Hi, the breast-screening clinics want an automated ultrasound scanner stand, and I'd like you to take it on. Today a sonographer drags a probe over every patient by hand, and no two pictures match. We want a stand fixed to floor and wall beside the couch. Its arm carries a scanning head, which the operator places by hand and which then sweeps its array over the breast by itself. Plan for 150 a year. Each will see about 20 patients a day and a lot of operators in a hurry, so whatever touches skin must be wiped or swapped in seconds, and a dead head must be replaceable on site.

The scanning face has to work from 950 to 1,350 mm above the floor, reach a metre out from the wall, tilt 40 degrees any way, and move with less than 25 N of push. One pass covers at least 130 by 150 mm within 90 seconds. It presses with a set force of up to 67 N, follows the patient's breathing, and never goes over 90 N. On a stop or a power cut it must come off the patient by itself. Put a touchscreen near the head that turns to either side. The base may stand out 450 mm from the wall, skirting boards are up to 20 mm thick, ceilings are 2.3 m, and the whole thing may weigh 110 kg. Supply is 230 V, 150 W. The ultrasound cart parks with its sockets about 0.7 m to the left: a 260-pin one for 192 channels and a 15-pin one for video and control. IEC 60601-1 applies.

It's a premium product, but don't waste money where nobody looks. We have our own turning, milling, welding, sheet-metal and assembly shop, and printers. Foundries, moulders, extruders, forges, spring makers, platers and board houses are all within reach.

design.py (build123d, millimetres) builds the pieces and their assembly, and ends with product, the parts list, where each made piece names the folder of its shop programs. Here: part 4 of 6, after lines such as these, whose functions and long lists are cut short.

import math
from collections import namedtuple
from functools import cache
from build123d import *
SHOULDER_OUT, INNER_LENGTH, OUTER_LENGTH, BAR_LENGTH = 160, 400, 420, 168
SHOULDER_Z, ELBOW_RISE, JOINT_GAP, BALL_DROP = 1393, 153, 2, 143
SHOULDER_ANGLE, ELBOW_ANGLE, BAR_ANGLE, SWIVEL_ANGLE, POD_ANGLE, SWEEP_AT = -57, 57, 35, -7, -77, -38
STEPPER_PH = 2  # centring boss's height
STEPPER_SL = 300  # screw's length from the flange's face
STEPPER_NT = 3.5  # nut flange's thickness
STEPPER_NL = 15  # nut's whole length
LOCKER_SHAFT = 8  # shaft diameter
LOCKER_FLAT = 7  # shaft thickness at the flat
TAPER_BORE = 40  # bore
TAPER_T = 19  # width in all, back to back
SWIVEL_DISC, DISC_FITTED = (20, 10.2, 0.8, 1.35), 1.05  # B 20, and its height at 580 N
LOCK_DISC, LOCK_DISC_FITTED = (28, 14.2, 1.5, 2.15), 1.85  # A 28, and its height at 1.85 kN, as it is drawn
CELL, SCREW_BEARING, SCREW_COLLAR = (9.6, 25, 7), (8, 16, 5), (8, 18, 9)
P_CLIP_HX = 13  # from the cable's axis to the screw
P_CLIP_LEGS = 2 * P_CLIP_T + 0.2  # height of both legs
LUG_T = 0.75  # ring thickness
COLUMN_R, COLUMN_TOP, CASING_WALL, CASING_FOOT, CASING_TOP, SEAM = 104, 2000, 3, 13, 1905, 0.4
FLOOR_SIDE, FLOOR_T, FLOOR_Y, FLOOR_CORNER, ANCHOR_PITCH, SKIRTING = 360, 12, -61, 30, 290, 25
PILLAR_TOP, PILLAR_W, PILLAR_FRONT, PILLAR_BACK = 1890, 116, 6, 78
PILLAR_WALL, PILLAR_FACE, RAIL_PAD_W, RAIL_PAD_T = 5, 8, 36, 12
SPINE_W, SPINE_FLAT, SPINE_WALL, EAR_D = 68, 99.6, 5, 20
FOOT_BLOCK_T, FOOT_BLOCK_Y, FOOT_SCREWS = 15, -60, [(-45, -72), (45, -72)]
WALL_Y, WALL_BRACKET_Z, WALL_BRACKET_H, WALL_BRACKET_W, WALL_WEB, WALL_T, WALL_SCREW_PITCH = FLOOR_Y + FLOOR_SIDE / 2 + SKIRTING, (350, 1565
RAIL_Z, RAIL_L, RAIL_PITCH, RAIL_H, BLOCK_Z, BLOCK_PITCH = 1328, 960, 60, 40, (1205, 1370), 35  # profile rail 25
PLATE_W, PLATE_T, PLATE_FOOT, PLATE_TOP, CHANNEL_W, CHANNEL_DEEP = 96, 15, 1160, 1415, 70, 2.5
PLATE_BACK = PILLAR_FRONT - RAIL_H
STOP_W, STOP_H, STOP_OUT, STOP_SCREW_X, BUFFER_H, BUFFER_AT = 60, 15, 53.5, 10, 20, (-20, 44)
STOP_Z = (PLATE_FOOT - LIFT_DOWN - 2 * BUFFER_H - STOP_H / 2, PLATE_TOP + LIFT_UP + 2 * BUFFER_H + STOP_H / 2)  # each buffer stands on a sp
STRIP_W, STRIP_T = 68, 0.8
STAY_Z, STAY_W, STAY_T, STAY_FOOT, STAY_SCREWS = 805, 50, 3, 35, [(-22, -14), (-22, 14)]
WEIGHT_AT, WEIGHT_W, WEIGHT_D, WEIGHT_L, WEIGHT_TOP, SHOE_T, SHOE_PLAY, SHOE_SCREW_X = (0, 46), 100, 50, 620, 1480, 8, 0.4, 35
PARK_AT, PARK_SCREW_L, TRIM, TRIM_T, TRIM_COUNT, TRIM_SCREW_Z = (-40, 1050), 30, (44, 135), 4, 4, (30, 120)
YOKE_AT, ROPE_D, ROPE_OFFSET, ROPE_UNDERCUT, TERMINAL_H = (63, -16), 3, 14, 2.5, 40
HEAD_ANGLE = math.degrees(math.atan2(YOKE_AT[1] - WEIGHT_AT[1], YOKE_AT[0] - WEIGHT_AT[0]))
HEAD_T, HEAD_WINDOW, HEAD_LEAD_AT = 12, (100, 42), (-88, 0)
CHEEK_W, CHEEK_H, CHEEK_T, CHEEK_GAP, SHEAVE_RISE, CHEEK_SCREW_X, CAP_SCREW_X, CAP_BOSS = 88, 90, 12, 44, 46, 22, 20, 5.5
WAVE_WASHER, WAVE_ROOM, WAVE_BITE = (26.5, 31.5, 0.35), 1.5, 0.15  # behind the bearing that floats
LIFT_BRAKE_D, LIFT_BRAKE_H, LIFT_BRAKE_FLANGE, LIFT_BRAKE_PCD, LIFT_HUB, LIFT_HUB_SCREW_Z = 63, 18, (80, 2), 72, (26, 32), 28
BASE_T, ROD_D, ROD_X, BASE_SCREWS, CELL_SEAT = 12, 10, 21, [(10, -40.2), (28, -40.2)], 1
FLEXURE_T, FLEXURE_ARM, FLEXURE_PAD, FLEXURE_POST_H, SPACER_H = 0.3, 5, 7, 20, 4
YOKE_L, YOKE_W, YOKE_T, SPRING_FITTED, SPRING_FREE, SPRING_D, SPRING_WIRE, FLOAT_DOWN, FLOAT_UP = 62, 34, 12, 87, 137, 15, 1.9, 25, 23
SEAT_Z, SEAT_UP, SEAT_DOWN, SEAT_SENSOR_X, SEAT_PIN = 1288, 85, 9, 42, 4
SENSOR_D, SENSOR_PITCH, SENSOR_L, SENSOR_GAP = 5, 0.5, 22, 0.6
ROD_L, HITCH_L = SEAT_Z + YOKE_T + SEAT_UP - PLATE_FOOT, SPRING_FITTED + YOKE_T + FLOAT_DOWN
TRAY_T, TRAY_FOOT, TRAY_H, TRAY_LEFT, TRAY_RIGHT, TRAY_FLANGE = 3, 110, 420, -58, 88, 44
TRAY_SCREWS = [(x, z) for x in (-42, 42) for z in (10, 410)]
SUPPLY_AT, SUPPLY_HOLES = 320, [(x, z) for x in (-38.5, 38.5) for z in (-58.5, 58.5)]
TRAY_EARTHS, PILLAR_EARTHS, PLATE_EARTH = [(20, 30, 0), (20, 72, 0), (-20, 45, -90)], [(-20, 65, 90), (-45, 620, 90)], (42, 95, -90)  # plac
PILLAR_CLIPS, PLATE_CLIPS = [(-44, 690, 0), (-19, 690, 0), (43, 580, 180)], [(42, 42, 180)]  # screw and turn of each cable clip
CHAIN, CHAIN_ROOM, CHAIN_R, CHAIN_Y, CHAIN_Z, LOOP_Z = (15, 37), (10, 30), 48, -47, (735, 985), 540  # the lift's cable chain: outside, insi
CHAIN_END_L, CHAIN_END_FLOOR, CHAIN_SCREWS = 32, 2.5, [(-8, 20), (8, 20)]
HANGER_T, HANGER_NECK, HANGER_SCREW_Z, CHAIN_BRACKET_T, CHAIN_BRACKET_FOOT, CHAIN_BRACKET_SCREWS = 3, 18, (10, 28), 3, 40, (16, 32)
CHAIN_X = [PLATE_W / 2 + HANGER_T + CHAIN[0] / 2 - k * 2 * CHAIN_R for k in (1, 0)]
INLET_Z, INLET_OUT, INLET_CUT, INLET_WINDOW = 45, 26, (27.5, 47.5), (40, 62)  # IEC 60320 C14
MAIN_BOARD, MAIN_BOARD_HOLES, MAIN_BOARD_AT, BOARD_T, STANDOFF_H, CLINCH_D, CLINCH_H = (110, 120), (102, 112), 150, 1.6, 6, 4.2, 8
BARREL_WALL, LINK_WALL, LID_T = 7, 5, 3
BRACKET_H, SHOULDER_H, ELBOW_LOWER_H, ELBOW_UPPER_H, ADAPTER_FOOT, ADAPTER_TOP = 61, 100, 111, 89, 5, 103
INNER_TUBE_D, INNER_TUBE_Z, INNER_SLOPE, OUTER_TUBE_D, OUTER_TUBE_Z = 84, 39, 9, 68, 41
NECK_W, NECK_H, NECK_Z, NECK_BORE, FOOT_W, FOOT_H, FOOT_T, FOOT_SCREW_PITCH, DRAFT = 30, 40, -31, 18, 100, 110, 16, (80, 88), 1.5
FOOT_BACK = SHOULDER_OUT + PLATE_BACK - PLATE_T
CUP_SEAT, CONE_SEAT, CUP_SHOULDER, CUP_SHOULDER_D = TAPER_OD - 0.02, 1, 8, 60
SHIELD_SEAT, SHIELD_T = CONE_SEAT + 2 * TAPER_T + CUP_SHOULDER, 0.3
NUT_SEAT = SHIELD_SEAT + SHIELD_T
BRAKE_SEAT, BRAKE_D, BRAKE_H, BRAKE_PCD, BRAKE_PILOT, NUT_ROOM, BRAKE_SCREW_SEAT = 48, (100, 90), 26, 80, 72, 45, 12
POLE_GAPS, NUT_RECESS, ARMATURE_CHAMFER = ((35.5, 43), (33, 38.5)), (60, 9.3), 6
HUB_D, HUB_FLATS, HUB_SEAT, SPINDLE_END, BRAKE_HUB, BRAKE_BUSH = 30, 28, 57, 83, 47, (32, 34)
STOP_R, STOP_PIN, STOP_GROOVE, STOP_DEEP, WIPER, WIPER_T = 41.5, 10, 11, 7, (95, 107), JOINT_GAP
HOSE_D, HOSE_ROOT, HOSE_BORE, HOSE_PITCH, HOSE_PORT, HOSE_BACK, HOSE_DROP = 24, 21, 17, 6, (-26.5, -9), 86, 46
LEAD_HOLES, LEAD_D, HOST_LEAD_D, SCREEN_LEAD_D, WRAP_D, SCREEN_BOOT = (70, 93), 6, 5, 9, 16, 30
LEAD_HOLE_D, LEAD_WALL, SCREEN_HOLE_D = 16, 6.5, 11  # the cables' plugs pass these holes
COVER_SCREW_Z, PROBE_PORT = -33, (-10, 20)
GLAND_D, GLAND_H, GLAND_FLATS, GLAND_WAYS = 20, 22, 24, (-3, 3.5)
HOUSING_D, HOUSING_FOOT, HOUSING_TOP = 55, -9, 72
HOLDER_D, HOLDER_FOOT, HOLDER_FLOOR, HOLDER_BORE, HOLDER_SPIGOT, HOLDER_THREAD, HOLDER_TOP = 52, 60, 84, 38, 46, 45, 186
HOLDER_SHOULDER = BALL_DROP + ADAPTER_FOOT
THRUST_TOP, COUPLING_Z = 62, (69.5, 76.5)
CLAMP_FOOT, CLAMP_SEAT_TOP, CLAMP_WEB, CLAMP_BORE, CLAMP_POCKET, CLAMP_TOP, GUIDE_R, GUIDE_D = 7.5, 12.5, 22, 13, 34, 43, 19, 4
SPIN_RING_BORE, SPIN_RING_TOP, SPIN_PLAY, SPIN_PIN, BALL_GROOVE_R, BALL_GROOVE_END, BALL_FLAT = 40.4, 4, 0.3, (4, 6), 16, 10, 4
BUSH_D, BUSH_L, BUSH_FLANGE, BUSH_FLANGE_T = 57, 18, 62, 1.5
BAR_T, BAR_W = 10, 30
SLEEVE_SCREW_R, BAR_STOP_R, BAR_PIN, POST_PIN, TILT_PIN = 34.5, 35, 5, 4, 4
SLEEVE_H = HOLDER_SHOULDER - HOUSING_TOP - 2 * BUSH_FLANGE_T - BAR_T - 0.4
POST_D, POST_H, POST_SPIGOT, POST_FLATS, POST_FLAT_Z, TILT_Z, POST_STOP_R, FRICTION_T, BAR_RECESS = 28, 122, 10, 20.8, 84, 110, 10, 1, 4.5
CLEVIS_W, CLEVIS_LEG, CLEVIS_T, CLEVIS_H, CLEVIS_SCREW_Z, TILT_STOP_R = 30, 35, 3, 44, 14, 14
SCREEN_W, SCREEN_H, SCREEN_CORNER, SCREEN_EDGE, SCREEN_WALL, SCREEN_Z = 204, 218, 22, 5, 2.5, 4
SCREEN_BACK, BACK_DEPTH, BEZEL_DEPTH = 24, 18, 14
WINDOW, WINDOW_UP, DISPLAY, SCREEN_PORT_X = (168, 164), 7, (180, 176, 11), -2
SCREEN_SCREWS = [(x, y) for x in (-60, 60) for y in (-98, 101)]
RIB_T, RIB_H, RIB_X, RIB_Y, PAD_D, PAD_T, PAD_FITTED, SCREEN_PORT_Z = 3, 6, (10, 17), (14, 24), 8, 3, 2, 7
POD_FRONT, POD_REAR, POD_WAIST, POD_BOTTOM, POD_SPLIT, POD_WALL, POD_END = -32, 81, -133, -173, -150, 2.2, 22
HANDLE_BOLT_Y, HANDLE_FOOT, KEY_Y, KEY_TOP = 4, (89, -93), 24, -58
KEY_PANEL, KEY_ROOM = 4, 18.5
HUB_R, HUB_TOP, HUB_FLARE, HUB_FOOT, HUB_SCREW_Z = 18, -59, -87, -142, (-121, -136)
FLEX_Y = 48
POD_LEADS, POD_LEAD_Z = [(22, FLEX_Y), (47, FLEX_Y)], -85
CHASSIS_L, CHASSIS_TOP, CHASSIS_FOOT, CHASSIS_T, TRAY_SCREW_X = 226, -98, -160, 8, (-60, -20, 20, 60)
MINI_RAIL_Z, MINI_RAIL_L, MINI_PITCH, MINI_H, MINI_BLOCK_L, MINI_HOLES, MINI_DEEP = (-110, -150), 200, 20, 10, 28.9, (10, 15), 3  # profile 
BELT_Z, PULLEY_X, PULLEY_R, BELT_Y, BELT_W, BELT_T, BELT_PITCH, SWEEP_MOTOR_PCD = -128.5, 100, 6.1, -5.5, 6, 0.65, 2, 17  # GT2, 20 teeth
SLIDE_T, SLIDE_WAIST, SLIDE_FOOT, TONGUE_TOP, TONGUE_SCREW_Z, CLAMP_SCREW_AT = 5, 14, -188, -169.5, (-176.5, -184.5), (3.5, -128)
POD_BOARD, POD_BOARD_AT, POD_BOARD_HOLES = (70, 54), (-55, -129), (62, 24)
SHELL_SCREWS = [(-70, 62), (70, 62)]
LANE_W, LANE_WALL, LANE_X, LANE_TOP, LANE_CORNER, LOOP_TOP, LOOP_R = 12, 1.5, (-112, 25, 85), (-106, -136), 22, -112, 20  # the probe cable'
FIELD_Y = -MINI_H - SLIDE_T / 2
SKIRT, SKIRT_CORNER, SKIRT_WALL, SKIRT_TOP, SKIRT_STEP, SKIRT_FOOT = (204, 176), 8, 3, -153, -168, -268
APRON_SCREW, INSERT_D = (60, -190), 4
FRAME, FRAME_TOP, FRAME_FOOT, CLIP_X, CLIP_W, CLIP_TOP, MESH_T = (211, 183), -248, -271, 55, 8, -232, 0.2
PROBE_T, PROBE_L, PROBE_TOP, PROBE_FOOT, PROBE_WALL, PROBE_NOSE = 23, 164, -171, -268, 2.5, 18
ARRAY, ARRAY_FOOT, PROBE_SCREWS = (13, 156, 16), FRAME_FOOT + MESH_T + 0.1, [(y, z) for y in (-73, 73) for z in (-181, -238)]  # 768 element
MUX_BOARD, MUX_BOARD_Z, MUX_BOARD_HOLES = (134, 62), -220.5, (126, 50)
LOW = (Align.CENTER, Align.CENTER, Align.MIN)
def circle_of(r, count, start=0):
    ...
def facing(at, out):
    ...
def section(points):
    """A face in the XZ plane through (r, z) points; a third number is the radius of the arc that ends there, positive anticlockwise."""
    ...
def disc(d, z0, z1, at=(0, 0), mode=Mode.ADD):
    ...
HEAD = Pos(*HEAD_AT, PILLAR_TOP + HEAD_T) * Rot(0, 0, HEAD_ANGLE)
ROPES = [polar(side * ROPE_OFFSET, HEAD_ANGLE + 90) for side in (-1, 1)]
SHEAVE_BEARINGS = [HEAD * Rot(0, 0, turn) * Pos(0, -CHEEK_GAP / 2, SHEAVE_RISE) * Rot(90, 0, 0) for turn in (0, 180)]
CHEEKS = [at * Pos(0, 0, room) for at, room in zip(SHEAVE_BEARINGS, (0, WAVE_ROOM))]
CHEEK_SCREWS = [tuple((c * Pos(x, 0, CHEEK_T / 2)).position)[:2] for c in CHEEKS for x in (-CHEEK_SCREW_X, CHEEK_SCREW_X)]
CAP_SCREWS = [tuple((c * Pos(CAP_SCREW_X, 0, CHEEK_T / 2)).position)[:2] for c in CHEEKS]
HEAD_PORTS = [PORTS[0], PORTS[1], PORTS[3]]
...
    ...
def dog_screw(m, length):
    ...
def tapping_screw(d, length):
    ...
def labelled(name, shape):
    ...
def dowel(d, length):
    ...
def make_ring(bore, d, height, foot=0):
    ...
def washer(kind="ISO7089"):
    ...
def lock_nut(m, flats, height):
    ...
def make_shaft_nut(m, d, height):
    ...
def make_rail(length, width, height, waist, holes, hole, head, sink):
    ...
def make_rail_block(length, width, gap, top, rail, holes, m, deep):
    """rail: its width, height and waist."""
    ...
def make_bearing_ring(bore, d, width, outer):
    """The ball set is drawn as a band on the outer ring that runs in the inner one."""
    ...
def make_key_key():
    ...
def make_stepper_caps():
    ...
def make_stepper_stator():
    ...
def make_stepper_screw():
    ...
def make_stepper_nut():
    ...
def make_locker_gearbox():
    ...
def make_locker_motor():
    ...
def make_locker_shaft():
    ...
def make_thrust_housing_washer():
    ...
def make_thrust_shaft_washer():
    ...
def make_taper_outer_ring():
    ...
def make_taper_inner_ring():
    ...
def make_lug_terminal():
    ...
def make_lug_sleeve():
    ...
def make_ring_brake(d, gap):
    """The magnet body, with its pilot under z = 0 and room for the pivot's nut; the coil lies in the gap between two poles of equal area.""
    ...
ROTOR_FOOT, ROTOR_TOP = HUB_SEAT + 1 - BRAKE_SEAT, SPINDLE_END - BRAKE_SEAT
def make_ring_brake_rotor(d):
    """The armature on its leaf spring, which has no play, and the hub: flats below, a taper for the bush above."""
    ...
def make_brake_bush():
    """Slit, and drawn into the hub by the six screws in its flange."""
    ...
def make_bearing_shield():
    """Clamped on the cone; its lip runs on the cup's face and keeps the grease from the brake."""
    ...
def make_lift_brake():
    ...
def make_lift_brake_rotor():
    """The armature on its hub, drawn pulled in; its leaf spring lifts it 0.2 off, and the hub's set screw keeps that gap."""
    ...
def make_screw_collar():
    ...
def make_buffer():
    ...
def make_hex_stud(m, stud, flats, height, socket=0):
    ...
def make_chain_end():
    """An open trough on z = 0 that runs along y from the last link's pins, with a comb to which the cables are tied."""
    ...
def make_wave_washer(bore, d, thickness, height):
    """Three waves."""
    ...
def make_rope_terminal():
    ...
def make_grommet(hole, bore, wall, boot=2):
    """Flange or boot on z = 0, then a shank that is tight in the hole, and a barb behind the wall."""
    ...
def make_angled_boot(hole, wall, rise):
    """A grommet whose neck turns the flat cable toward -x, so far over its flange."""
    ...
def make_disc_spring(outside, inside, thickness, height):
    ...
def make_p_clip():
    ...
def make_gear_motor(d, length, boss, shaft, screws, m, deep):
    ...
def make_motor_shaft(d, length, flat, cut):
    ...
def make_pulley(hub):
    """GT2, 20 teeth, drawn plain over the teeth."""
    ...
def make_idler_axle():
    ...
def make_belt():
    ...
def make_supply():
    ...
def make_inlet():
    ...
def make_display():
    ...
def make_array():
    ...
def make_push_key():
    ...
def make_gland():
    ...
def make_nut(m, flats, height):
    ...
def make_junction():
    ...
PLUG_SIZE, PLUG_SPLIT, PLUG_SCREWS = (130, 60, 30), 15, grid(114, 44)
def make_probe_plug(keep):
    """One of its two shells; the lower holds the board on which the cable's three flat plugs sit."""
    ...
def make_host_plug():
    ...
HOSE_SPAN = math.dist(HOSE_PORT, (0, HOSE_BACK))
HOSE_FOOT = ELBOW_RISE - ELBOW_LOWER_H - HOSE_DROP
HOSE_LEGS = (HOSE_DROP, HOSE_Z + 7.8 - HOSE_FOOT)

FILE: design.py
def make_hose():
    """Corrugated conduit with a barbed cuff at each end, as it hangs: a half circle under z = 0 and two legs."""
    r = HOSE_SPAN / 2
    rib = Solid.revolve(section([(HOSE_BORE / 2 + 1, -1.6), (HOSE_D / 2, -1.2), (HOSE_D / 2, 1.2), (HOSE_BORE / 2 + 1, 1.6)]), 360, Axis.Z)
    count = round(math.pi * r / HOSE_PITCH)
    with BuildPart() as hose:
        with BuildSketch():
            with Locations((r, 0)):
                Circle(HOSE_ROOT / 2)
                Circle(HOSE_BORE / 2, mode=Mode.SUBTRACT)
        revolve(axis=Axis.Y, revolution_arc=180)
        for x, leg in zip((-r, r), HOSE_LEGS):
            disc(HOSE_ROOT, 0, leg, (x, 0))
            disc(HOSE_D, leg - 13, leg, (x, 0))
            with Locations((x, 0, leg)):
                Cone(HOSE_D / 2 + 0.8, HOSE_D / 2 - 0.5, 3, align=LOW)
            disc(HOSE_BORE, 0, leg + 3, (x, 0), Mode.SUBTRACT)
        ribs = [rib.moved(Rot(0, 180 * (k + 0.5) / count, 0) * Pos(r, 0, 0)) for k in range(count)]
        add(ribs + [rib.moved(Pos(x, 0, HOSE_PITCH * (k + 0.5))) for x, leg in zip((-r, r), HOSE_LEGS) for k in range(int((leg - 13) / HOSE_PITCH))])
    return hose.part


# ================================================================ where the links stand
HERE, FLIP, FRONT = Location(), Rot(180, 0, 0), Rot(90, 0, 0)
SHOULDER = Pos(0, -SHOULDER_OUT, SHOULDER_Z)
BRACKET = SHOULDER * Pos(0, 0, -JOINT_GAP)
INNER = SHOULDER * Rot(0, 0, SHOULDER_ANGLE)
OUTER = INNER * Pos(0, -INNER_LENGTH, ELBOW_RISE + JOINT_GAP) * Rot(0, 0, ELBOW_ANGLE)
PIVOTS = [INNER, INNER * ELBOW_SEAT]
SPINDLES = [("carriage", SHOULDER), ("outer link", OUTER * Pos(0, 0, -JOINT_GAP) * Rot(0, 180, 0))]
LOCK = OUTER * Pos(0, -OUTER_LENGTH, -BALL_DROP)
BAR = LOCK * Pos(0, 0, HOUSING_TOP + BUSH_FLANGE_T) * Rot(0, 0, BAR_ANGLE - 90)
SLEEVE_AT = BAR * Pos(0, 0, BAR_T)
POST_AT = SLEEVE_AT * Pos(BAR_LENGTH, 0, FRICTION_T) * Rot(0, 0, SWIVEL_ANGLE)
TILT = POST_AT * Pos(0, 0, TILT_Z)
SCREEN = TILT * Pos(0, -SCREEN_BACK - BACK_DEPTH, SCREEN_Z) * FRONT
SCREEN_REAR = SCREEN * Rot(0, 180, 0)
POD = LOCK * Rot(0, 0, POD_ANGLE)
CHASSIS = POD * FRONT
SLIDE = CHASSIS * Pos(SWEEP_AT, 0, MINI_H)
PROBE = POD * Pos(SWEEP_AT, FIELD_Y, 0)
SWEEP_MOTOR = CHASSIS * Pos(PULLEY_X, BELT_Z, -CHASSIS_T)
RAIL_AT = Pos(0, PILLAR_FRONT, 0) * FRONT
PLATE = Pos(0, PLATE_BACK, PLATE_FOOT) * FRONT
ADJUSTER = Pos(*YOKE_AT, PLATE_FOOT - BASE_T)
FLEXURE = ADJUSTER * Pos(0, 0, -FLEXURE_POST_H - FLEXURE_T)
STEPPER_AT, SEAT = FLEXURE * Pos(0, 0, -SPACER_H), Pos(*YOKE_AT, SEAT_Z)
CELL_AT = ADJUSTER * Pos(0, 0, CELL_SEAT - CELL[2])
HITCHES = [(f"hitch {k}", SEAT * Pos(*at, -SPRING_FITTED)) for k, at in enumerate(ROPES, 1)]
TRIM_AT = PLATE * Pos(-PLATE_W / 2, 0, PLATE_T / 2) * Rot(0, -90, 0)
WEIGHT = Pos(*WEIGHT_AT, WEIGHT_TOP - WEIGHT_L)
SHEAVE_AT = HEAD * Pos(0, 0, SHEAVE_RISE) * Rot(-90, 0, 0)
LIFT_BRAKE = CHEEKS[0] * Pos(0, 0, CHEEK_T)
STOPS = [RAIL_AT * Pos(0, z, 0) * Rot(0, 0, turn) for z, turn in zip(STOP_Z, (0, 180))]
TRAY = RAIL_AT * Pos(0, TRAY_FOOT, 0)
WALL_BRACKETS = [Pos(0, SPINE_FLAT, z) * Rot(0, 90, 0) for z in WALL_BRACKET_Z]
HOSE = INNER * Pos(HOSE_PORT[0] / 2, (HOSE_PORT[1] + HOSE_BACK) / 2 - INNER_LENGTH, HOSE_FOOT) * Rot(0, 0, math.degrees(math.atan2(HOSE_BACK - HOSE_PORT[1], -HOSE_PORT[0])))
LOCK_MOTOR = LOCK * Pos(0, 0, HOLDER_FLOOR) * FLIP
JUNCTION = OUTER * Pos(0, -OUTER_LENGTH, ADAPTER_TOP)
KEYS = [POD * Pos(*at, KEY_TOP) for at in KEY_SPOTS]
PLUG = Pos(-760, -40, 0) * Rot(0, 0, -5)  # it goes into the ultrasound cart, which is left out
HOST_PLUG = PLUG * Pos(10, -70, 0)
GLAND_AT = BRACKET * Pos(*PROBE_PORT, -BRACKET_H - LID_T) * FLIP
NUT_FLANGE = (STEPPER_SL + STEPPER_PH + STEPPER_NL) / 2 - 1.5 - STEPPER_NT
COLUMN_BOARD = TRAY * Pos(0, MAIN_BOARD_AT, CLINCH_H)
POD_BOARD_SEAT = CHASSIS * Pos(*POD_BOARD_AT, -CHASSIS_T - STANDOFF_H) * Rot(0, 180, 0)
MUX_SEAT = PROBE * Plane.YZ.location * Pos(0, MUX_BOARD_Z, MUX_X)
THRUST_AT = LOCK * Pos(0, 0, THRUST_TOP) * FLIP
SEAT_SENSOR_FACE, HOME_FACE = PLATE_BACK - YOKE_AT[1] + YOKE_W / 2 + SENSOR_GAP, MINI_H - CLAMP_DEPTH - SENSOR_GAP
STAY = RAIL_AT * Pos(0, STAY_Z, 0) * Rot(0, 0, 90)
ADAPTER = OUTER * Pos(0, -OUTER_LENGTH, 0)
EARTHS = [(body, face * Pos(x, y, 0) * Rot(0, 0, turn)) for body, face, spots in (
    ("frame", TRAY * Pos(0, 0, TRAY_T), TRAY_EARTHS), ("frame", RAIL_AT, PILLAR_EARTHS), ("carriage", PLATE * Pos(0, 0, PLATE_T), [PLATE_EARTH])) for x, y, turn in spots]
EARTH_STUDS, EARTH_WASHER_T = len(TRAY_EARTHS), 0.5
CLIPS = [(body, face * Pos(x, y, 0) * Rot(0, 0, turn) * Pos(-P_CLIP_HX, 0, 0)) for body, face, spots in (
    ("frame", RAIL_AT, PILLAR_CLIPS), ("carriage", PLATE * Pos(0, 0, PLATE_T), PLATE_CLIPS)) for x, y, turn in spots]
CHAIN_BRACKET, HANGER = RAIL_AT * Pos(CHAIN_X[0] + CHAIN[0] / 2, CHAIN_Z[0] + CHAIN_END_L / 2, 0), Pos(PLATE_W / 2, 0, PLATE_FOOT) * Plane.YZ.location
CHAIN_ENDS = [(body, Plane((x - side * CHAIN[0] / 2, CHAIN_Y, z), x_dir=(0, side, 0), z_dir=(side, 0, 0)).location) for body, side, x, z in zip(("frame", "carriage"), (-1, 1), CHAIN_X, CHAIN_Z)]
LINK_GROMMETS = [ADAPTER * Pos(0, y, OUTER_TUBE_Z - OUTER_TUBE_D / 2) * FLIP for y in LEAD_HOLES]
POD_BOOT, POD_GROMMET = POD * Pos(*POD_LEADS[0], POD_LEAD_Z - LEAD_WALL) * FLIP, POD * Pos(*POD_LEADS[1], POD_LEAD_Z)
PROBE_BOOT, BOOT_RISES = PROBE * Pos(0, FLEX_Y - FIELD_Y, PROBE_TOP), (POD_LEAD_Z - LEAD_WALL - LOOP_TOP, LOOP_TOP - 2 * LOOP_R - PROBE_TOP)
ADAPTER_GROMMET, ADAPTER_WALL = OUTER * facing(SCREEN_LEAD_AT + SCREEN_LEAD_WAY * 7, SCREEN_LEAD_WAY), 22
SCREEN_GROMMET = SCREEN_REAR * facing((-SCREEN_PORT_X, -SCREEN_H / 2, SCREEN_PORT_Z), (0, -1, 0))
DOWELS = {"Seat stop pin": (SEAT_PIN, 20), "Stop pin": (STOP_PIN, 24), "Guide pin": (GUIDE_D, 40), "Spin pin": SPIN_PIN,
          "Bar stop pin": (BAR_PIN, 20), "Post stop pin": (POST_PIN, 16), "Tilt stop pin": (TILT_PIN, 30), "Sweep stop": (3, 16)}
copies, bodies, standard = {}, {"frame": []}, {}


def put(name, body, piece, *places):
    """Copies of a piece on one body; notes their names and places for the product's lists."""
    for place in places:
        copies.setdefault(name, []).append(place)
        bodies.setdefault(body, []).append(f"{name}-{len(copies[name])}")
    if piece.label:
        standard[name] = piece.label
    return [place * piece for place in places]


def on(frame, spots, z, turn=HERE):
    return [frame * Pos(*at, z) * turn for at in spots]


def heads(frame, bores, back=0):
    """Where screws stand whose heads lie at the mouths of these holes, or so far before them."""
    return [frame * facing(b.at, -Vector(b.along)) * Pos(0, 0, back) for b in bores]


def point(frame, x=0, y=0, z=0):
    return [round(v, 3) for v in (frame * Pos(x, y, z)).position]


def way(frame, x=0, y=0, z=1):
    return [round(v, 6) for v in ((frame * Pos(x, y, z)).position - frame.position).normalized()]


if __name__ == "__main__":
    cup, cone, spindle, wiper = make_taper_outer_ring(), make_taper_inner_ring(), make_spindle(), make_wiper_ring()
    bearing_seats = [Pos(0, 0, CONE_SEAT + TAPER_T) * FLIP, Pos(0, 0, CONE_SEAT + TAPER_T + CUP_SHOULDER)]
    pivot_nut, shield, brake_bush = make_shaft_nut(TAPER_BORE, 58, 9), make_bearing_shield(), make_brake_bush()
    brake_seats, rotor_seats = [at * Pos(0, 0, BRAKE_SEAT) for at in PIVOTS], [at * Pos(0, 0, BRAKE_SEAT) for _, at in SPINDLES]
    hitch_rod, float_spring, rod_washer, spring_washer = make_hitch_rod(), make_float_spring(), washer(), make_ring(5.3, SPRING_D, 1.2)
    terminal, standoff, sensor = make_rope_terminal(), make_hex_stud(3, 5, 5.5, STANDOFF_H, socket=5), make_ring(2, SENSOR_D, SENSOR_L)
    idler, sensor_nut = CHASSIS * Pos(-PULLEY_X, BELT_Z, 0), labelled("ISO4035 M5x0.5", make_nut(SENSOR_D, 8, 2.5))
    pins, rope_nut, grommet = {name: dowel(*size) for name, size in DOWELS.items()}, labelled("ISO4035 M6", make_nut(6, 10, 3)), make_grommet(LEAD_HOLE_D, LEAD_D, LEAD_WALL)
    lug, lug_sleeve, earth_washer, p_clip, chain_end = make_lug_terminal(), make_lug_sleeve(), make_ring(4.3, 8, EARTH_WASHER_T), make_p_clip(), make_chain_end()
    assembly = Compound(children=[
        *put("Floor plate", "frame", make_floor_plate(), HERE),  # Floor plate
        *put("Pillar", "frame", make_pillar(), Pos(0, 0, FLOOR_T)),  # Pillar
        *put("Pillar screw", "frame", sunk_screw(10, 35), *heads(HERE, FLOOR_HOLES[:4])),  # Pillar screw
        *put("Wall bracket", "frame", make_wall_bracket(), *WALL_BRACKETS),  # Wall bracket
        *put("Wall bracket screw", "frame", button_screw(5, 8), *[b * facing((s * WALL_SCREW_PITCH / 2, WALL_T, 0), (0, 1, 0)) for b in WALL_BRACKETS for s in (-1, 1)]),  # Wall bracket screw
        *put("Casing foot", "frame", make_casing_foot(), Pos(0, 0, FLOOR_T)),  # Casing foot
        *put("Casing foot screw", "frame", cap_screw(6, 25), *on(HERE, FOOT_SCREWS, FLOOR_T + FOOT_BLOCK_T)),  # Casing foot screw
        *put("Casing stay", "frame", make_casing_stay(), STAY),  # Casing stay
        *put("Stay screw", "frame", button_screw(4, 10), *on(STAY, STAY_SCREWS, STAY_T)),  # Stay screw
        *put("Left casing", "frame", make_left_casing(), HERE),  # Left casing
        *put("Right casing", "frame", make_right_casing(), HERE),  # Right casing
        *put("Casing screw", "frame", button_screw(4, 10), *heads(HERE, casing_holes(-1) + casing_holes(1))),  # Casing screw
        *put("Shoulder screw", "frame", shoulder_screw(4, 6), *[plane.location for plane in casing_slides(-1) + casing_slides(1)]),  # Shoulder screw
        *put("Cap", "frame", make_cap(), HERE),  # Cap
        *put("Cap screw", "frame", sunk_screw(4, 16), *on(HERE, CAP_SCREWS, COLUMN_TOP)),  # Cap screw
        *put("Lift rail", "frame", make_rail(RAIL_L, 23, 22, 16.6, RAIL_HOLES, 7, 11, 9), RAIL_AT * Pos(0, RAIL_Z, 0) * Rot(0, 0, 90)),  # Lift rail
        *put("Lift rail screw", "frame", cap_screw(6, 25), *on(RAIL_AT, [(0, RAIL_Z + z) for z in RAIL_HOLES], 13)),  # Lift rail screw
        *put("Lift stop", "frame", make_lift_stop(), *STOPS),  # Lift stop
        *put("Buffer spacer", "frame", make_buffer_spacer(), *[heads(s, STOP_HOLES[2:])[0] for s in STOPS]),  # Buffer spacer
        *put("Buffer", "frame", make_buffer(), *[heads(s, STOP_HOLES[2:], BUFFER_H)[0] for s in STOPS]),  # Buffer
        *put("Slot strip", "frame", make_slot_strip(), RAIL_AT * Pos(0, sum(STOP_Z) / 2, STOP_OUT)),  # Slot strip
        *put("Lift stop screw", "frame", cap_screw(6, 65), *[h for s in STOPS for h in heads(s, STOP_HOLES[:2], STRIP_T)]),  # Lift stop screw
        *put("Head plate", "frame", make_head_plate(), Pos(0, 0, PILLAR_TOP)),  # Head plate
        *put("Head screw", "frame", cap_screw(10, 30), *on(HERE, HEAD_PORTS, PILLAR_TOP + HEAD_T)),  # Head screw
        *put("Cheek", "frame", make_cheek(), *CHEEKS),  # Cheek
        *put("Cheek screw", "frame", sunk_screw(6, 25), *on(HERE, CHEEK_SCREWS, PILLAR_TOP, FLIP)),  # Cheek screw
        *put("Sheave bearing outer ring", "frame", labelled("BEARING 6002", make_bearing_ring(*SHEAVE_BEARING, outer=True)), *SHEAVE_BEARINGS),  # Sheave bearing outer ring
        *put("Sheave bearing inner ring", "sheave", labelled("BEARING 6002", make_bearing_ring(*SHEAVE_BEARING, outer=False)), *SHEAVE_BEARINGS),  # Sheave bearing inner ring
        *put("Wave washer", "frame", make_wave_washer(*WAVE_WASHER, WAVE_ROOM + 2 * WAVE_BITE), SHEAVE_BEARINGS[1] * Pos(0, 0, SHEAVE_BEARING[2] - WAVE_BITE)),  # Wave washer
        *put("Sheave", "sheave", make_sheave(), SHEAVE_AT),  # Sheave
        *put("Sheave shaft", "sheave", make_sheave_shaft(), SHEAVE_AT),  # Sheave shaft
        *put("Key", "sheave", make_key_key(), *[SHEAVE_AT * Pos(floor, 0, z) * Rot(0, 90, 0) for floor, z in KEY_SEATS]),  # Key
        *put("Lift brake", "frame", make_lift_brake(), LIFT_BRAKE),  # Lift brake
        *put("Lift brake rotor", "sheave", make_lift_brake_rotor(), LIFT_BRAKE),  # Lift brake rotor
        *put("Hub set screw", "sheave", set_screw(4, 6), LIFT_BRAKE * facing((0, SHEAVE_SHAFT[1][0] + 6, LIFT_HUB_SCREW_Z), (0, 1, 0))),  # Hub set screw

        *put("Lift brake screw", "frame", cap_screw(4, 12), *on(LIFT_BRAKE, LIFT_BRAKE_SCREWS, LIFT_BRAKE_FLANGE[1])),  # Lift brake screw
        *put("Counterweight", "counterweight", make_counterweight(), WEIGHT),  # Counterweight
        *put("Guide shoe", "counterweight", make_guide_shoe(), WEIGHT * Pos(0, 0, -SHOE_T), WEIGHT * Pos(0, 0, WEIGHT_L)),  # Guide shoe
        *put("Shoe screw", "counterweight", cap_screw(6, 20), *heads(WEIGHT, WEIGHT_HOLES[2:], SHOE_T + 1.6)),  # Shoe screw
        *put("Shoe washer", "counterweight", make_ring(6.4, 18, 1.6), *heads(WEIGHT, WEIGHT_HOLES[2:], SHOE_T)),  # Shoe washer
        *put("Rope terminal", "counterweight", terminal, *on(WEIGHT, ROPES, WEIGHT_L)),  # Rope terminal
        *put("Rope nut", "counterweight", rope_nut, *on(WEIGHT, ROPES, WEIGHT_L)),  # Rope nut
        *put("Parking screw", "frame", cap_screw(8, PARK_SCREW_L), RAIL_AT * Pos(*PARK_AT, PARK_SCREW_L - PILLAR_FACE)),  # Parking screw
        *put("Parking nut", "frame", labelled("ISO4032 M8", make_nut(8, 13, 6.8)), RAIL_AT * Pos(*PARK_AT, 0) * Rot(0, 0, 30)),  # Parking nut
        *put("Electronics tray", "frame", make_electronics_tray(), TRAY),  # Electronics tray
        *put("Tray screw", "frame", button_screw(4, 10), *on(TRAY, TRAY_SCREWS, TRAY_T)),  # Tray screw
        *put("Earth stud", "frame", labelled("STUD M4x12", make_turned([[(2, 0), (2, 12)]])), *[at * Pos(0, 0, -TRAY_T) for _, at in EARTHS[:EARTH_STUDS]]),  # Earth stud
        *put("Earth nut", "frame", labelled("ISO4032 M4", make_nut(4, 7, 3.2)), *[at * Pos(0, 0, EARTH_WASHER_T + LUG_T) for _, at in EARTHS[:EARTH_STUDS]]),  # Earth nut
        *[c for body, at in EARTHS[EARTH_STUDS:] for c in put("Earth screw", body, button_screw(4, 8), at * Pos(0, 0, EARTH_WASHER_T + LUG_T))],  # Earth screw
        *[c for body, at in EARTHS for c in put("Earth washer", body, earth_washer, at)],  # Earth washer
        *[c for body, at in EARTHS for c in put("Earth lug", body, lug, at * Pos(0, 0, EARTH_WASHER_T))],  # Earth lug
        *[c for body, at in EARTHS for c in put("Lug sleeve", body, lug_sleeve, at * Pos(0, 0, EARTH_WASHER_T))],  # Lug sleeve
        *put("Chain bracket", "frame", make_chain_bracket(), CHAIN_BRACKET),  # Chain bracket
        *put("Chain bracket screw", "frame", button_screw(4, 10), *on(CHAIN_BRACKET, [(x, 0) for x in CHAIN_BRACKET_SCREWS], CHAIN_BRACKET_T)),  # Chain bracket screw
        *put("Chain hanger", "carriage", make_chain_hanger(), HANGER),  # Chain hanger
        *put("Hanger screw", "carriage", button_screw(4, 10), *heads(PLATE, HANGER_HOLES, HANGER_T)),  # Hanger screw
        *[c for body, at in CHAIN_ENDS for c in put("Chain end", body, chain_end, at)],  # Chain end
        *[c for body, at in CHAIN_ENDS for c in put("Chain screw", body, sunk_screw(3, 6), *on(at, CHAIN_SCREWS, CHAIN_END_FLOOR))],  # Chain screw
        *[c for body, at in CLIPS for c in put("Cable clip", body, p_clip, at)],  # Cable clip
        *[c for body, at in CLIPS for c in put("Clip screw", body, button_screw(4, 10), at * Pos(P_CLIP_HX, 0, P_CLIP_LEGS))],  # Clip screw
        *put("Power supply", "frame", make_supply(), TRAY * Pos(0, SUPPLY_AT, TRAY_T)),  # Power supply
        *put("Supply screw", "frame", sunk_screw(3, 5), *heads(TRAY, TRAY_HOLES[:4])),  # Supply screw
        *put("Mains inlet", "frame", make_inlet(), TRAY * Pos(TRAY_RIGHT, INLET_Z, INLET_OUT) * Rot(0, 90, 0)),  # Mains inlet
        *put("Clinch standoff", "frame", labelled("STANDOFF M3x8", make_ring(3, CLINCH_D, CLINCH_H)), *on(TRAY, MAIN_STANDOFFS, 0)),  # Clinch standoff
        *put("Column board", "frame", make_column_board(), COLUMN_BOARD),  # Column board
        *put("Board screw", "frame", button_screw(3, 5), *on(TRAY, MAIN_STANDOFFS, CLINCH_H + BOARD_T)),  # Board screw
        *put("Probe plug", "frame", make_probe_plug(Keep.BOTTOM), PLUG),  # Probe plug
        *put("Probe plug cover", "frame", make_probe_plug(Keep.TOP), PLUG),  # Probe plug cover
        *put("Plug screw", "frame", sunk_screw(3, 20), *on(PLUG, PLUG_SCREWS, PLUG_SIZE[2])),  # Plug screw
        *put("Host plug", "frame", make_host_plug(), HOST_PLUG),  # Host plug

        *put("Lift block", "carriage", make_rail_block(84, 48, 5.5, RAIL_H, (23, 22, 16.6), (BLOCK_PITCH, BLOCK_PITCH), 6, 8), *[RAIL_AT * Pos(0, z, 0) * Rot(0, 0, 90) for z in BLOCK_Z]),  # Lift block
        *put("Carriage plate", "carriage", make_carriage_plate(), PLATE),  # Carriage plate
        *put("Lift block screw", "carriage", cap_screw(6, 12), *on(PLATE, BLOCK_SCREWS, BLOCK_SCREW_SEAT)),  # Lift block screw
        *put("Trim plate", "carriage", make_trim_plate(), *[TRIM_AT * Pos(0, 0, k * TRIM_T) for k in range(TRIM_COUNT)]),  # Trim plate
        *put("Trim screw", "carriage", cap_screw(5, 25), *on(TRIM_AT, [(0, z) for z in TRIM_SCREW_Z], TRIM_COUNT * TRIM_T)),  # Trim screw
        *put("Home sensor", "carriage", sensor, PLATE * Pos(*SEAT_SENSOR_AT, SEAT_SENSOR_FACE)),  # Home sensor
        *put("Sensor nut", "carriage", sensor_nut, PLATE * Pos(*SEAT_SENSOR_AT, PLATE_T)),  # Sensor nut
        *put("Seat stop pin", "carriage", pins["Seat stop pin"], PLATE * Pos(*SEAT_PIN_AT, PLATE_T - 20)),  # Seat stop pin
        *put("Adjuster base", "carriage", make_adjuster_base(), ADJUSTER),  # Adjuster base
        *put("Adjuster screw", "carriage", sunk_screw(5, 25), *heads(ADJUSTER, BASE_HOLES[:2])),  # Adjuster screw
        *put("Rod foot screw", "carriage", sunk_screw(6, 25), *heads(ADJUSTER, BASE_HOLES[2:4])),  # Rod foot screw
        *put("Guide rod", "carriage", make_guide_rod(), *on(ADJUSTER, [(-ROD_X, 0), (ROD_X, 0)], BASE_T)),  # Guide rod
        *put("Rod washer", "carriage", rod_washer, *on(ADJUSTER, [(-ROD_X, 0), (ROD_X, 0)], BASE_T + ROD_L)),  # Rod washer
        *put("Rod screw", "carriage", cap_screw(6, 12), *on(ADJUSTER, [(-ROD_X, 0), (ROD_X, 0)], BASE_T + ROD_L + 1.6)),  # Rod screw
        *put("Load cell", "carriage", make_ring(*CELL), CELL_AT),  # Load cell
        *put("Screw bearing seat", "carriage", make_ring(SCREW_BEARING[0] + 0.2, SCREW_BEARING[1], 3.4, -3.4), CELL_AT),  # Screw bearing seat
        *put("Screw bearing race", "lead screw", make_ring(SCREW_BEARING[0] + 0.02, SCREW_BEARING[1] - 0.2, SCREW_BEARING[2] - 3.4, -SCREW_BEARING[2]), CELL_AT),  # Screw bearing race
        *put("Screw collar", "lead screw", make_screw_collar(), CELL_AT * Pos(0, 0, -SCREW_BEARING[2] - SCREW_COLLAR[2])),  # Screw collar
        *put("Flexure post", "carriage", make_nut(3, 5.5, FLEXURE_POST_H), *on(FLEXURE, FLEXURE_POSTS, FLEXURE_T)),  # Flexure post
        *put("Flexure post screw", "carriage", sunk_screw(3, 20), *heads(ADJUSTER, BASE_HOLES[4:])),  # Flexure post screw
        *put("Motor flexure", "carriage", make_motor_flexure(), FLEXURE),  # Motor flexure
        *put("Flexure screw", "carriage", button_screw(3, 6), *on(FLEXURE, FLEXURE_POSTS, 0, FLIP)),  # Flexure screw
        *put("Stepper spacer", "carriage", make_ring(3.2, 6, SPACER_H), *on(STEPPER_AT, MOTOR_POSTS, 0)),  # Stepper spacer
        *put("Stepper motor", "carriage", make_stepper_caps(), STEPPER_AT),  # Stepper motor
        *put("Stepper stator", "carriage", make_stepper_stator(), STEPPER_AT),  # Stepper stator
        *put("Stepper screw", "carriage", button_screw(3, 8), *on(FLEXURE, MOTOR_POSTS, FLEXURE_T)),  # Stepper screw
        *put("Lead screw", "lead screw", make_stepper_screw(), STEPPER_AT),  # Lead screw
        *[c for body, at in HITCHES for c in put("Hitch rod", body, hitch_rod, at)],  # Hitch rod
        *[c for body, at in HITCHES for c in put("Rod washer", body, rod_washer, at * Pos(0, 0, HITCH_L))],  # Rod washer
        *[c for body, at in HITCHES for c in put("Rope terminal", body, terminal, at * Pos(0, 0, HITCH_L))],  # Rope terminal
        *[c for body, at in HITCHES for c in put("Rope nut", body, rope_nut, at * Pos(0, 0, HITCH_L + 1.6))],  # Rope nut
        *[c for body, at in HITCHES for c in put("Float spring", body, float_spring, at)],  # Float spring
        *[c for body, at in HITCHES for c in put("Spring washer", body, spring_washer, at * FLIP)],  # Spring washer
        *[c for body, at in HITCHES for c in put("Hitch screw", body, cap_screw(5, 12), at * Pos(0, 0, -1.2) * FLIP)],  # Hitch screw
        *put("Spring seat", "spring seat", make_spring_seat(), SEAT),  # Spring seat
        *put("Lead nut", "spring seat", make_stepper_nut(), SEAT * Pos(0, 0, YOKE_T - NUT_FLANGE) * Rot(0, 0, HEAD_ANGLE)),  # Lead nut
        *put("Lead nut screw", "spring seat", cap_screw(3, 10), *on(SEAT, NUT_SCREWS, YOKE_T + STEPPER_NT)),  # Lead nut screw
        *put("Shoulder bracket", "carriage", make_shoulder_bracket(), BRACKET),  # Shoulder bracket
        *put("Groove cover", "carriage", make_groove_cover(), BRACKET * Pos(0, FOOT_BACK - 0.2, NECK_Z) * FRONT),  # Groove cover
        *put("Bracket screw", "carriage", cap_screw(8, 20), *on(PLATE, BRACKET_SCREWS, PLATE_T + FOOT_SCREW_SEAT)),  # Bracket screw
        *put("Bracket lid", "carriage", make_bracket_lid(), BRACKET * Pos(0, 0, -BRACKET_H) * Rot(0, 180, 0)),  # Bracket lid
        *put("Cable gland", "carriage", make_gland(), GLAND_AT),  # Cable gland
        *put("Gland nut", "carriage", make_nut(GLAND_D, GLAND_FLATS, 4), BRACKET * Pos(*PROBE_PORT, -BRACKET_H)),  # Gland nut
        *put("Lid set screw", "carriage", set_screw(6, 16), *heads(BRACKET, [COVER_SCREW_HOLE])),  # Lid set screw
        *put("Lid screw", "carriage", button_screw(3, 8), *heads(BRACKET, LID_SCREW_HOLES, LID_T)),  # Lid screw

        *[c for body, at in SPINDLES for c in put("Spindle", body, spindle, at)],  # Spindle
        *[c for body, at in SPINDLES for c in put("Spindle screw", body, cap_screw(6, 20), *heads(at, SPINDLE_HOLES))],  # Spindle screw
        *[c for (body, at), y in zip(SPINDLES, (STOP_R, -STOP_R)) for c in put("Stop pin", body, pins["Stop pin"], at * Pos(0, y, SPINDLE_FACE))],  # Stop pin
        *[c for body, at in SPINDLES for c in put("Wiper ring", body, wiper, at * Pos(0, 0, -JOINT_GAP))],  # Wiper ring
        *[c for body, at in SPINDLES for c in put("Bearing cone", body, cone, *[at * s for s in bearing_seats])],  # Bearing cone
        *put("Bearing cup", "inner link", cup, *[at * s for at in PIVOTS for s in bearing_seats]),  # Bearing cup
        *[c for body, at in SPINDLES for c in put("Bearing shield", body, shield, at * Pos(0, 0, SHIELD_SEAT))],  # Bearing shield
        *[c for body, at in SPINDLES for c in put("Pivot nut", body, pivot_nut, at * Pos(0, 0, NUT_SEAT))],  # Pivot nut
        *put("Pivot brake", "inner link", make_ring_brake(BRAKE_D[0], POLE_GAPS[0]), brake_seats[0]),  # Pivot brake
        *put("Pivot brake rotor", "carriage", make_ring_brake_rotor(BRAKE_D[0]), rotor_seats[0]),  # Pivot brake rotor
        *put("Elbow brake", "inner link", make_ring_brake(BRAKE_D[1], POLE_GAPS[1]), brake_seats[1]),  # Elbow brake
        *put("Elbow brake rotor", "outer link", make_ring_brake_rotor(BRAKE_D[1]), rotor_seats[1]),  # Elbow brake rotor
        *[c for (body, _), at in zip(SPINDLES, rotor_seats) for c in put("Brake bush", body, brake_bush, at)],  # Brake bush
        *put("Pivot brake screw", "inner link", cap_screw(4, 20), *[s for at in brake_seats for s in on(at, BRAKE_SCREWS, BRAKE_SCREW_SEAT)]),  # Pivot brake screw
        *put("Inner link", "inner link", make_inner_link(), INNER),  # Inner link
        *put("Brake guard", "inner link", make_brake_guard(), INNER),  # Brake guard
        *put("Shoulder lid", "inner link", make_shoulder_lid(), INNER * Pos(0, 0, SHOULDER_H)),  # Shoulder lid
        *put("Hose lid", "inner link", make_hose_lid(), PIVOTS[1] * Pos(0, 0, ELBOW_LOWER_H)),  # Hose lid
        *put("Hose", "inner link", make_hose(), HOSE),  # Hose
        *put("Outer link", "outer link", make_outer_link(), OUTER),  # Outer link
        *put("Elbow lid", "outer link", make_elbow_lid(), OUTER * Pos(0, 0, ELBOW_UPPER_H)),  # Elbow lid
        *put("Adapter lid", "outer link", make_adapter_lid(), JUNCTION),  # Adapter lid
        *put("Lead grommet", "outer link", grommet, *LINK_GROMMETS),  # Lead grommet
        *put("Adapter grommet", "outer link", make_grommet(SCREEN_HOLE_D, SCREEN_LEAD_D, ADAPTER_WALL), ADAPTER_GROMMET),  # Adapter grommet
        *put("Junction", "outer link", make_junction(), JUNCTION),  # Junction

        *put("Motor holder", "outer link", make_motor_holder(), LOCK),  # Motor holder
        *put("Holder nut", "outer link", make_holder_nut(), LOCK * Pos(0, 0, HOLDER_NUT_Z)),  # Holder nut
        *put("Holder set screw", "outer link", dog_screw(8, 20), *heads(OUTER, OUTER_SIDE_HOLES[:1], -0.5)),  # Holder set screw
        *put("Lock gearbox", "outer link", make_locker_gearbox(), LOCK_MOTOR),  # Lock gearbox
        *put("Lock motor", "outer link", make_locker_motor(), LOCK_MOTOR),  # Lock motor
        *put("Lock motor shaft", "lock screw", make_locker_shaft(), LOCK_MOTOR),  # Lock motor shaft
        *put("Lock motor screw", "outer link", cap_screw(3, 16), *on(LOCK, LOCK_MOTOR_SCREWS, LOCK_SCREW_SEAT, FLIP)),  # Lock motor screw
        *put("Thrust bearing seat", "outer link", make_thrust_housing_washer(), THRUST_AT),  # Thrust bearing seat
        *put("Thrust bearing race", "lock screw", make_thrust_shaft_washer(), THRUST_AT),  # Thrust bearing race
        *put("Lock shaft", "lock screw", make_lock_shaft(), LOCK),  # Lock shaft
        *put("Lock set screw", "lock screw", set_screw(4, 5), *[LOCK * facing((LOCKER_FLAT - LOCKER_SHAFT / 2 + 5, 0, z), (1, 0, 0)) for z in COUPLING_Z]),  # Lock set screw
        *put("Lock nut", "lock nut", make_lock_nut(), LOCK * Pos(0, 0, LOCK_NUT_Z)),  # Lock nut
        *put("Lock disc spring", "outer link", make_disc_spring(*LOCK_DISC[:3], LOCK_DISC_FITTED), *[LOCK * Pos(0, 0, CLAMP_POCKET + LOCK_DISC_FITTED) * turn * Pos(0, 0, -LOCK_DISC_FITTED) for turn in (HERE, FLIP)]),  # Lock disc spring
        *put("Guide pin", "outer link", pins["Guide pin"], *on(LOCK, GUIDE_PINS, HOLDER_FOOT - 30)),  # Guide pin
        *put("Lock spring", "outer link", make_lock_spring(), *on(LOCK, GUIDE_PINS, CLAMP_TOP)),  # Lock spring
        *put("Clamp sleeve", "outer link", make_clamp_sleeve(), LOCK),  # Clamp sleeve
        *put("Socket housing", "outer link", make_socket_housing(), LOCK),  # Socket housing
        *put("Socket", "outer link", make_socket(), LOCK),  # Socket
        *put("Spin ring", "spin ring", make_spin_ring(), POD),  # Spin ring
        *put("Spin pin", "spin ring", pins["Spin pin"], POD * facing((0, BALL_GROOVE_R + SPIN_PLAY, 0), (0, 1, 0))),  # Spin pin
        *put("Ball", "pod", make_ball(), POD),  # Ball

        *put("Bar stop pin", "outer link", pins["Bar stop pin"], LOCK * Pos(0, BAR_STOP_R, HOLDER_SHOULDER - 5)),  # Bar stop pin
        *put("Screen sleeve", "screen bar", make_screen_sleeve(), SLEEVE_AT),  # Screen sleeve
        *put("Screen bar", "screen bar", make_screen_bar(), BAR),  # Screen bar
        *put("Sleeve bush", "screen bar", make_sleeve_bush(), BAR * Pos(0, 0, -BUSH_FLANGE_T), SLEEVE_AT * Pos(0, 0, SLEEVE_H + BUSH_FLANGE_T) * FLIP),  # Sleeve bush
        *put("Bar screw", "screen bar", cap_screw(4, 16), *on(BAR, SLEEVE_SCREWS, BAR_SCREW_SEAT, FLIP)),  # Bar screw
        *put("Drag screw", "screen bar", labelled("", set_screw(6, 12)), *heads(SLEEVE_AT, SLEEVE_HOLES[4:], -2.1)),  # Drag screw
        *put("Screen post", "screen post", make_screen_post(), POST_AT),  # Screen post
        *put("Friction washer", "screen post", make_friction_washer(), POST_AT * Pos(0, 0, -FRICTION_T)),  # Friction washer
        *put("Post stop pin", "screen post", pins["Post stop pin"], POST_AT * Pos(-POST_STOP_R, 0, -3.5)),  # Post stop pin
        *put("Disc spring", "screen post", make_disc_spring(*SWIVEL_DISC), POST_AT * Pos(0, 0, POST_FOOT + SWIVEL_DISC[3]) * FLIP),  # Disc spring
        *put("Post screw", "screen post", flanged_screw(6, 12), POST_AT * Pos(0, 0, POST_FOOT) * FLIP),  # Post screw
        *put("Tilt stop pin", "screen post", pins["Tilt stop pin"], TILT * facing((-CLEVIS_W / 2, 0, -TILT_STOP_R), (1, 0, 0))),  # Tilt stop pin
        *put("Screen clevis", "screen", make_screen_clevis(), TILT),  # Screen clevis
        *put("Tilt washer", "screen", washer("NYLON"), *[TILT * facing((s * POST_FLATS / 2, 0, 0), (s, 0, 0)) for s in (-1, 1)]),  # Tilt washer
        *put("Tilt bolt", "screen", cap_screw(6, 40), TILT * facing((CLEVIS_W / 2, 0, 0), (1, 0, 0))),  # Tilt bolt
        *put("Tilt nut", "screen", lock_nut(6, 10, 7), TILT * facing((-CLEVIS_W / 2, 0, 0), (-1, 0, 0))),  # Tilt nut
        *put("Clevis screw", "screen", tapping_screw(4.2, 13), *heads(TILT * Pos(0, CLEVIS_T, 0), [b._replace(along=(0, -1, 0)) for b in CLEVIS_HOLES[2:]])),  # Clevis screw
        *put("Screen back", "screen", make_screen_back(), SCREEN_REAR),  # Screen back
        *put("Screen bezel", "screen", make_screen_bezel(), SCREEN),  # Screen bezel
        *put("Display", "screen", make_display(), SCREEN * Pos(0, WINDOW_UP, BEZEL_DEPTH - SCREEN_WALL)),  # Display
        *put("Display pad", "screen", make_turned([[(PAD_D / 2, 0), (PAD_D / 2, PAD_T)]]), *on(SCREEN_REAR, PAD_POSTS, PAD_SEAT, FLIP)),  # Display pad
        *put("Screen grommet", "screen", make_grommet(SCREEN_HOLE_D, SCREEN_LEAD_D, SCREEN_WALL, SCREEN_BOOT), SCREEN_GROMMET),  # Screen grommet
        *put("Screen screw", "screen", tapping_screw(2.9, 9.5), *on(SCREEN_REAR, SCREEN_SCREWS, 3)),  # Screen screw

        *put("Pod hub", "pod", make_pod_hub(), POD),  # Pod hub
        *put("Stem screw", "pod", cap_screw(5, 16), *heads(POD, HUB_HOLES[2:])),  # Stem screw
        *put("Pod chassis", "pod", make_pod_chassis(), CHASSIS),  # Pod chassis

        *put("Hub screw", "pod", sunk_screw(5, 16), *on(CHASSIS, [(0, z) for z in HUB_SCREW_Z], 0)),  # Hub screw
        *put("Sweep rail", "pod", make_rail(MINI_RAIL_L, 9, 6.5, 7.4, MINI_RAIL_HOLES, 3.5, 6, 3.5), *on(CHASSIS, [(0, z) for z in MINI_RAIL_Z], 0)),  # Sweep rail
        *put("Sweep rail screw", "pod", cap_screw(3, 8), *on(CHASSIS, [(x, z) for x in MINI_RAIL_HOLES for z in MINI_RAIL_Z], 3)),  # Sweep rail screw
        *put("Sweep stop", "pod", pins["Sweep stop"], *on(CHASSIS, SWEEP_STOPS, -CHASSIS_T)),  # Sweep stop
        *put("Sweep motor", "pod", make_gear_motor(22, 56, (10, 2), 5, circle_of(SWEEP_MOTOR_PCD / 2, 3, 90), 2, 5), SWEEP_MOTOR),  # Sweep motor
        *put("Sweep motor screw", "pod", sunk_screw(2, 12), *on(CHASSIS, SWEEP_MOTOR_SCREWS, 0)),  # Sweep motor screw
        *put("Sweep motor shaft", "drive pulley", make_motor_shaft(5, 25, 4.5, 8), SWEEP_MOTOR),  # Sweep motor shaft
        *put("Drive pulley", "drive pulley", make_pulley(7), SWEEP_MOTOR * Pos(0, 0, CHASSIS_T + 1)),  # Drive pulley
        *put("Pulley set screw", "drive pulley", set_screw(3, 5), SWEEP_MOTOR * facing((7, 0, CHASSIS_T + 13.5), (1, 0, 0))),  # Pulley set screw
        *put("Idler axle", "pod", make_idler_axle(), idler),  # Idler axle
        *put("Idler", "idler", make_pulley(0), idler * Pos(0, 0, 1)),  # Idler
        *put("Idler nut", "pod", lock_nut(5, 8, 6.2), idler * Pos(0, 0, -CHASSIS_T) * FLIP),  # Idler nut
        *put("Belt", "pod", make_belt(), CHASSIS * Pos(0, BELT_Z, -BELT_Y)),  # Belt
        *put("Home sensor", "pod", sensor, CHASSIS * Pos(*HOME_AT, HOME_FACE) * FLIP),  # Home sensor
        *put("Sensor nut", "pod", sensor_nut, CHASSIS * Pos(*HOME_AT, -CHASSIS_T) * FLIP),  # Sensor nut
        *put("Standoff", "pod", standoff, *on(CHASSIS, POD_STANDOFFS, -CHASSIS_T, FLIP)),  # Standoff
        *put("Pod board", "pod", make_pod_board(), POD_BOARD_SEAT),  # Pod board
        *put("Board screw", "pod", button_screw(3, 5), *on(CHASSIS, POD_STANDOFFS, -CHASSIS_T - STANDOFF_H - BOARD_T, FLIP)),  # Board screw
        *put("Pod shell", "pod", make_pod_shell(), POD),  # Pod shell
        *put("Pod tray", "pod", make_pod_tray(), POD),  # Pod tray
        *put("Lane wall", "pod", make_lane_wall(), *[POD * Pos(0, FLEX_Y + y, 0) * FRONT for y in (-LANE_W / 2, LANE_W / 2 + LANE_WALL)]),  # Lane wall
        *put("Pod tray screw", "pod", sunk_screw(3, 16), *on(POD, [(x, CHASSIS_T / 2) for x in TRAY_SCREW_X], SKIRT_STEP, FLIP)),  # Pod tray screw
        *put("Shell screw", "pod", tapping_screw(2.9, 9.5), *on(POD, SHELL_SCREWS, POD_SPLIT - 3, FLIP)),  # Shell screw
        *put("Left handle", "pod", make_left_handle(), POD),  # Left handle
        *put("Right handle", "pod", make_right_handle(), POD),  # Right handle
        *put("Handle bolt", "pod", cap_screw(4, 50), *on(POD, [(x, HANDLE_BOLT_Y) for x in (-HANDLE_X, HANDLE_X)], HANDLE_BOLT_SEAT)),  # Handle bolt
        *put("Handle screw", "pod", tapping_screw(2.9, 9.5), *on(POD, [(s * HANDLE_FOOT[0], HANDLE_FOOT[1]) for s in (-1, 1)], SKIRT_TOP, FLIP)),  # Handle screw
        *put("Lock key", "pod", make_push_key(), KEYS[0]),  # Lock key
        *put("Stop key", "pod", make_push_key(), KEYS[1]),  # Stop key
        *put("Lock key nut", "pod", make_nut(12, 14, 2), KEYS[0] * Pos(0, 0, -KEY_PANEL) * FLIP),  # Lock key nut
        *put("Stop key nut", "pod", make_nut(12, 14, 2), KEYS[1] * Pos(0, 0, -KEY_PANEL) * FLIP),  # Stop key nut
        *put("Lead grommet", "pod", grommet, POD_GROMMET),  # Lead grommet
        *put("Pod boot", "pod", make_angled_boot(LEAD_HOLE_D, LEAD_WALL, BOOT_RISES[0]), POD_BOOT),  # Pod boot
        *put("Skirt", "pod", make_skirt(), POD),  # Skirt
        *put("Skirt window", "pod", make_skirt_window(), POD * Pos(0, 0, SKIRT_TOP)),  # Skirt window
        *put("Skirt insert", "pod", labelled("INSERT M3x3", make_ring(3, INSERT_D, SKIRT_WALL, -SKIRT_WALL)), *heads(POD, SKIRT_HOLES)),  # Skirt insert
        *put("Skirt screw", "pod", button_screw(3, 5), *heads(POD, SKIRT_HOLES, POD_WALL)),  # Skirt screw
        *put("Mesh frame", "pod", make_mesh_frame(), POD * Pos(0, FIELD_Y, 0)),  # Mesh frame
        *put("Mesh", "pod", make_mesh(), POD * Pos(0, FIELD_Y, FRAME_FOOT)),  # Mesh

        *put("Sweep block", "slide", make_rail_block(MINI_BLOCK_L, 20, 2, MINI_H, (9, 6.5, 7.4), MINI_HOLES, 3, MINI_DEEP), *on(CHASSIS, [(SWEEP_AT, z) for z in MINI_RAIL_Z], 0)),  # Sweep block
        *put("Slide", "slide", make_slide(), SLIDE),  # Slide
        *put("Slide washer", "slide", labelled("ISO7089 M3", make_ring(3.2, 7, 0.5)), *on(SLIDE, SLIDE_SCREWS, SLIDE_T)),  # Slide washer
        *put("Slide screw", "slide", button_screw(3, 8), *on(SLIDE, SLIDE_SCREWS, SLIDE_T + 0.5)),  # Slide screw
        *put("Belt clamp", "slide", make_belt_clamp(), SLIDE),  # Belt clamp
        *put("Belt clamp screw", "slide", sunk_screw(2, 10), *on(SLIDE, CLAMP_SCREWS, SLIDE_T)),  # Belt clamp screw
        *put("Left probe shell", "slide", make_left_probe_shell(), PROBE),  # Left probe shell
        *put("Right probe shell", "slide", make_right_probe_shell(), PROBE),  # Right probe shell
        *put("Probe grommet", "slide", make_angled_boot(PROBE_HOLE_D, PROBE_WALL, BOOT_RISES[1]), PROBE_BOOT),  # Probe grommet
        *put("Array", "slide", make_array(), PROBE * Pos(0, 0, ARRAY_FOOT)),  # Array
        *put("Multiplexer board", "slide", make_multiplexer_board(), MUX_SEAT),  # Multiplexer board
        *put("Multiplexer screw", "slide", tapping_screw(2.9, 9.5), *on(PROBE * Plane.YZ.location, MUX_SCREWS, MUX_X + BOARD_T)),  # Multiplexer screw
        *put("Probe screw", "slide", tapping_screw(2.9, 9.5), *on(PROBE * Plane.YZ.location, PROBE_SCREWS, 3)),  # Probe screw
        *put("Tongue screw", "slide", sunk_screw(3, 10), *[PROBE * facing((s * PROBE_T / 2, 0, z), (s, 0, 0)) for s in (-1, 1) for z in TONGUE_SCREW_Z]),  # Tongue screw
    ])

    def made(name, material, finish, **more):
        return {name: {"folder": name.lower().replace(" ", "_"), "material": material, "finish": finish, **more}}

    def bought(name, what, material, finish, grams, **more):
        return {name: {"bought": what, "material": material, "finish": finish, "grams": grams, **more}}

    def thread(male, d, pitch, z0, z1, at=(0, 0)):
        return {"male": male, "d": d, "pitch": pitch, "from": [*at, z0], "to": [*at, z1]}

    def every(*names):
        return [f"{name}-{k + 1}" for name in names for k in range(len(copies[name]))]

    def place(copy):
        name, _, number = copy.rpartition("-")
        return copies[name][int(number) - 1]

    def fit(names, travel, x=0, y=0, z=1, **more):
        """One step: the copies come from that side of the first one's own frame."""
        names = [names] if isinstance(names, str) else names
        return {"put": names, "from": way(place(names[0]), x, y, z), "travel": travel, **more}

    def screw_in(names, travel=30):
        """A step for each way in which these screws point."""
        sides = {}
        for name in every(names) if isinstance(names, str) else names:
            sides.setdefault(tuple(way(place(name))), []).append(name)
        return [fit(side, travel) for side in sides.values()]

    def group(name, first, *steps):
        return {"group": name, "steps": [{"put": [first] if isinstance(first, str) else first}, *steps]}

    def mount(name, frame, travel, x=0, y=0, z=1, **more):
        return {"put": ["@" + name], "from": way(frame, x, y, z), "travel": travel, **more}

    # The castings are A356 in temper T6, which the material's name can't say
    ALU, PROFILE, CAST, NYLON, STEEL = "aluminium 6061-T6", "aluminium 6063-T6", "aluminium A356", "PA12", "mild steel S235"
    GREY, DARK, PALE, WHITE = "#8e8a8c paint", "#57545a paint", "#dcdad6 paint", "#f3f1ee plastic"
    LIFT_RAIL, MINI_RAIL = "profile rail and carriage 25, standard, 960 long, 26.5 kN", "profile rail and carriage miniature 9, standard, 200 long, 1.86 kN"
    TAPER, THRUST = "taper roller bearing 32008, 40 x 68 x 19", "axial ball bearing 51103, caged in its seat, 17 x 30 x 9"
    # Permanent-magnet brakes pull their 9 mm armature onto both poles at 1.6 T. With a friction of 0.3, 4.2 kN at 38 mm hold 48 N m in the shoulder, and 3.1 kN at 35 mm 32 N m in the elbow
    RING_BRAKE, ELBOW_BRAKE = (f"permanent-magnet brake, high torque, {torque} N m, 24 V {watts} W, bore {HUB_D}, {d} x {ROTOR_TOP}" for torque, watts, d in zip((45, 30), (22, 18), BRAKE_D))
    SMALL_BRAKE, SCREW_THRUST = "power-on electromagnetic brake 4 N m, 24 V 11 W, bore 14, 63 x 32, flange 80", "axial ball bearing F8-16M, 8 x 16 x 5, 3.9 kN"
    STEPPER, LOCK_GEAR = "lead screw stepper motor 17 x 48, Tr8 x 2, 300 long, nut with two flats", "planetary gear motor 36 mm, 24 V, 60 rpm, 3 N m, encoder"
    PROBE_PLUG = "260-pin ultrasound probe plug in two shells, with matching inductors and three 80-way sockets for its cable"
    SWEEP_GEAR, IDLER = "planetary gear motor 22 mm, 24 V 5 W, 20 rpm, 0.3 N m, encoder", "idler pulley GT2, 20 teeth, 6 mm belt, ball bearing on an M5 stud"
    LUG, GLAND = "crimp ring terminal M4, red, 0.5-1.5 mm2", "split cable gland M20 x 1.5 with locknut, for a 6 and a 5 mm cable"
    LOCK_KEY, STOP_KEY = "sealed push button M12 x 0.75 with nut, momentary, 2 A", "sealed stop button M12 x 0.75 with nut, latching, normally closed, 2 A"
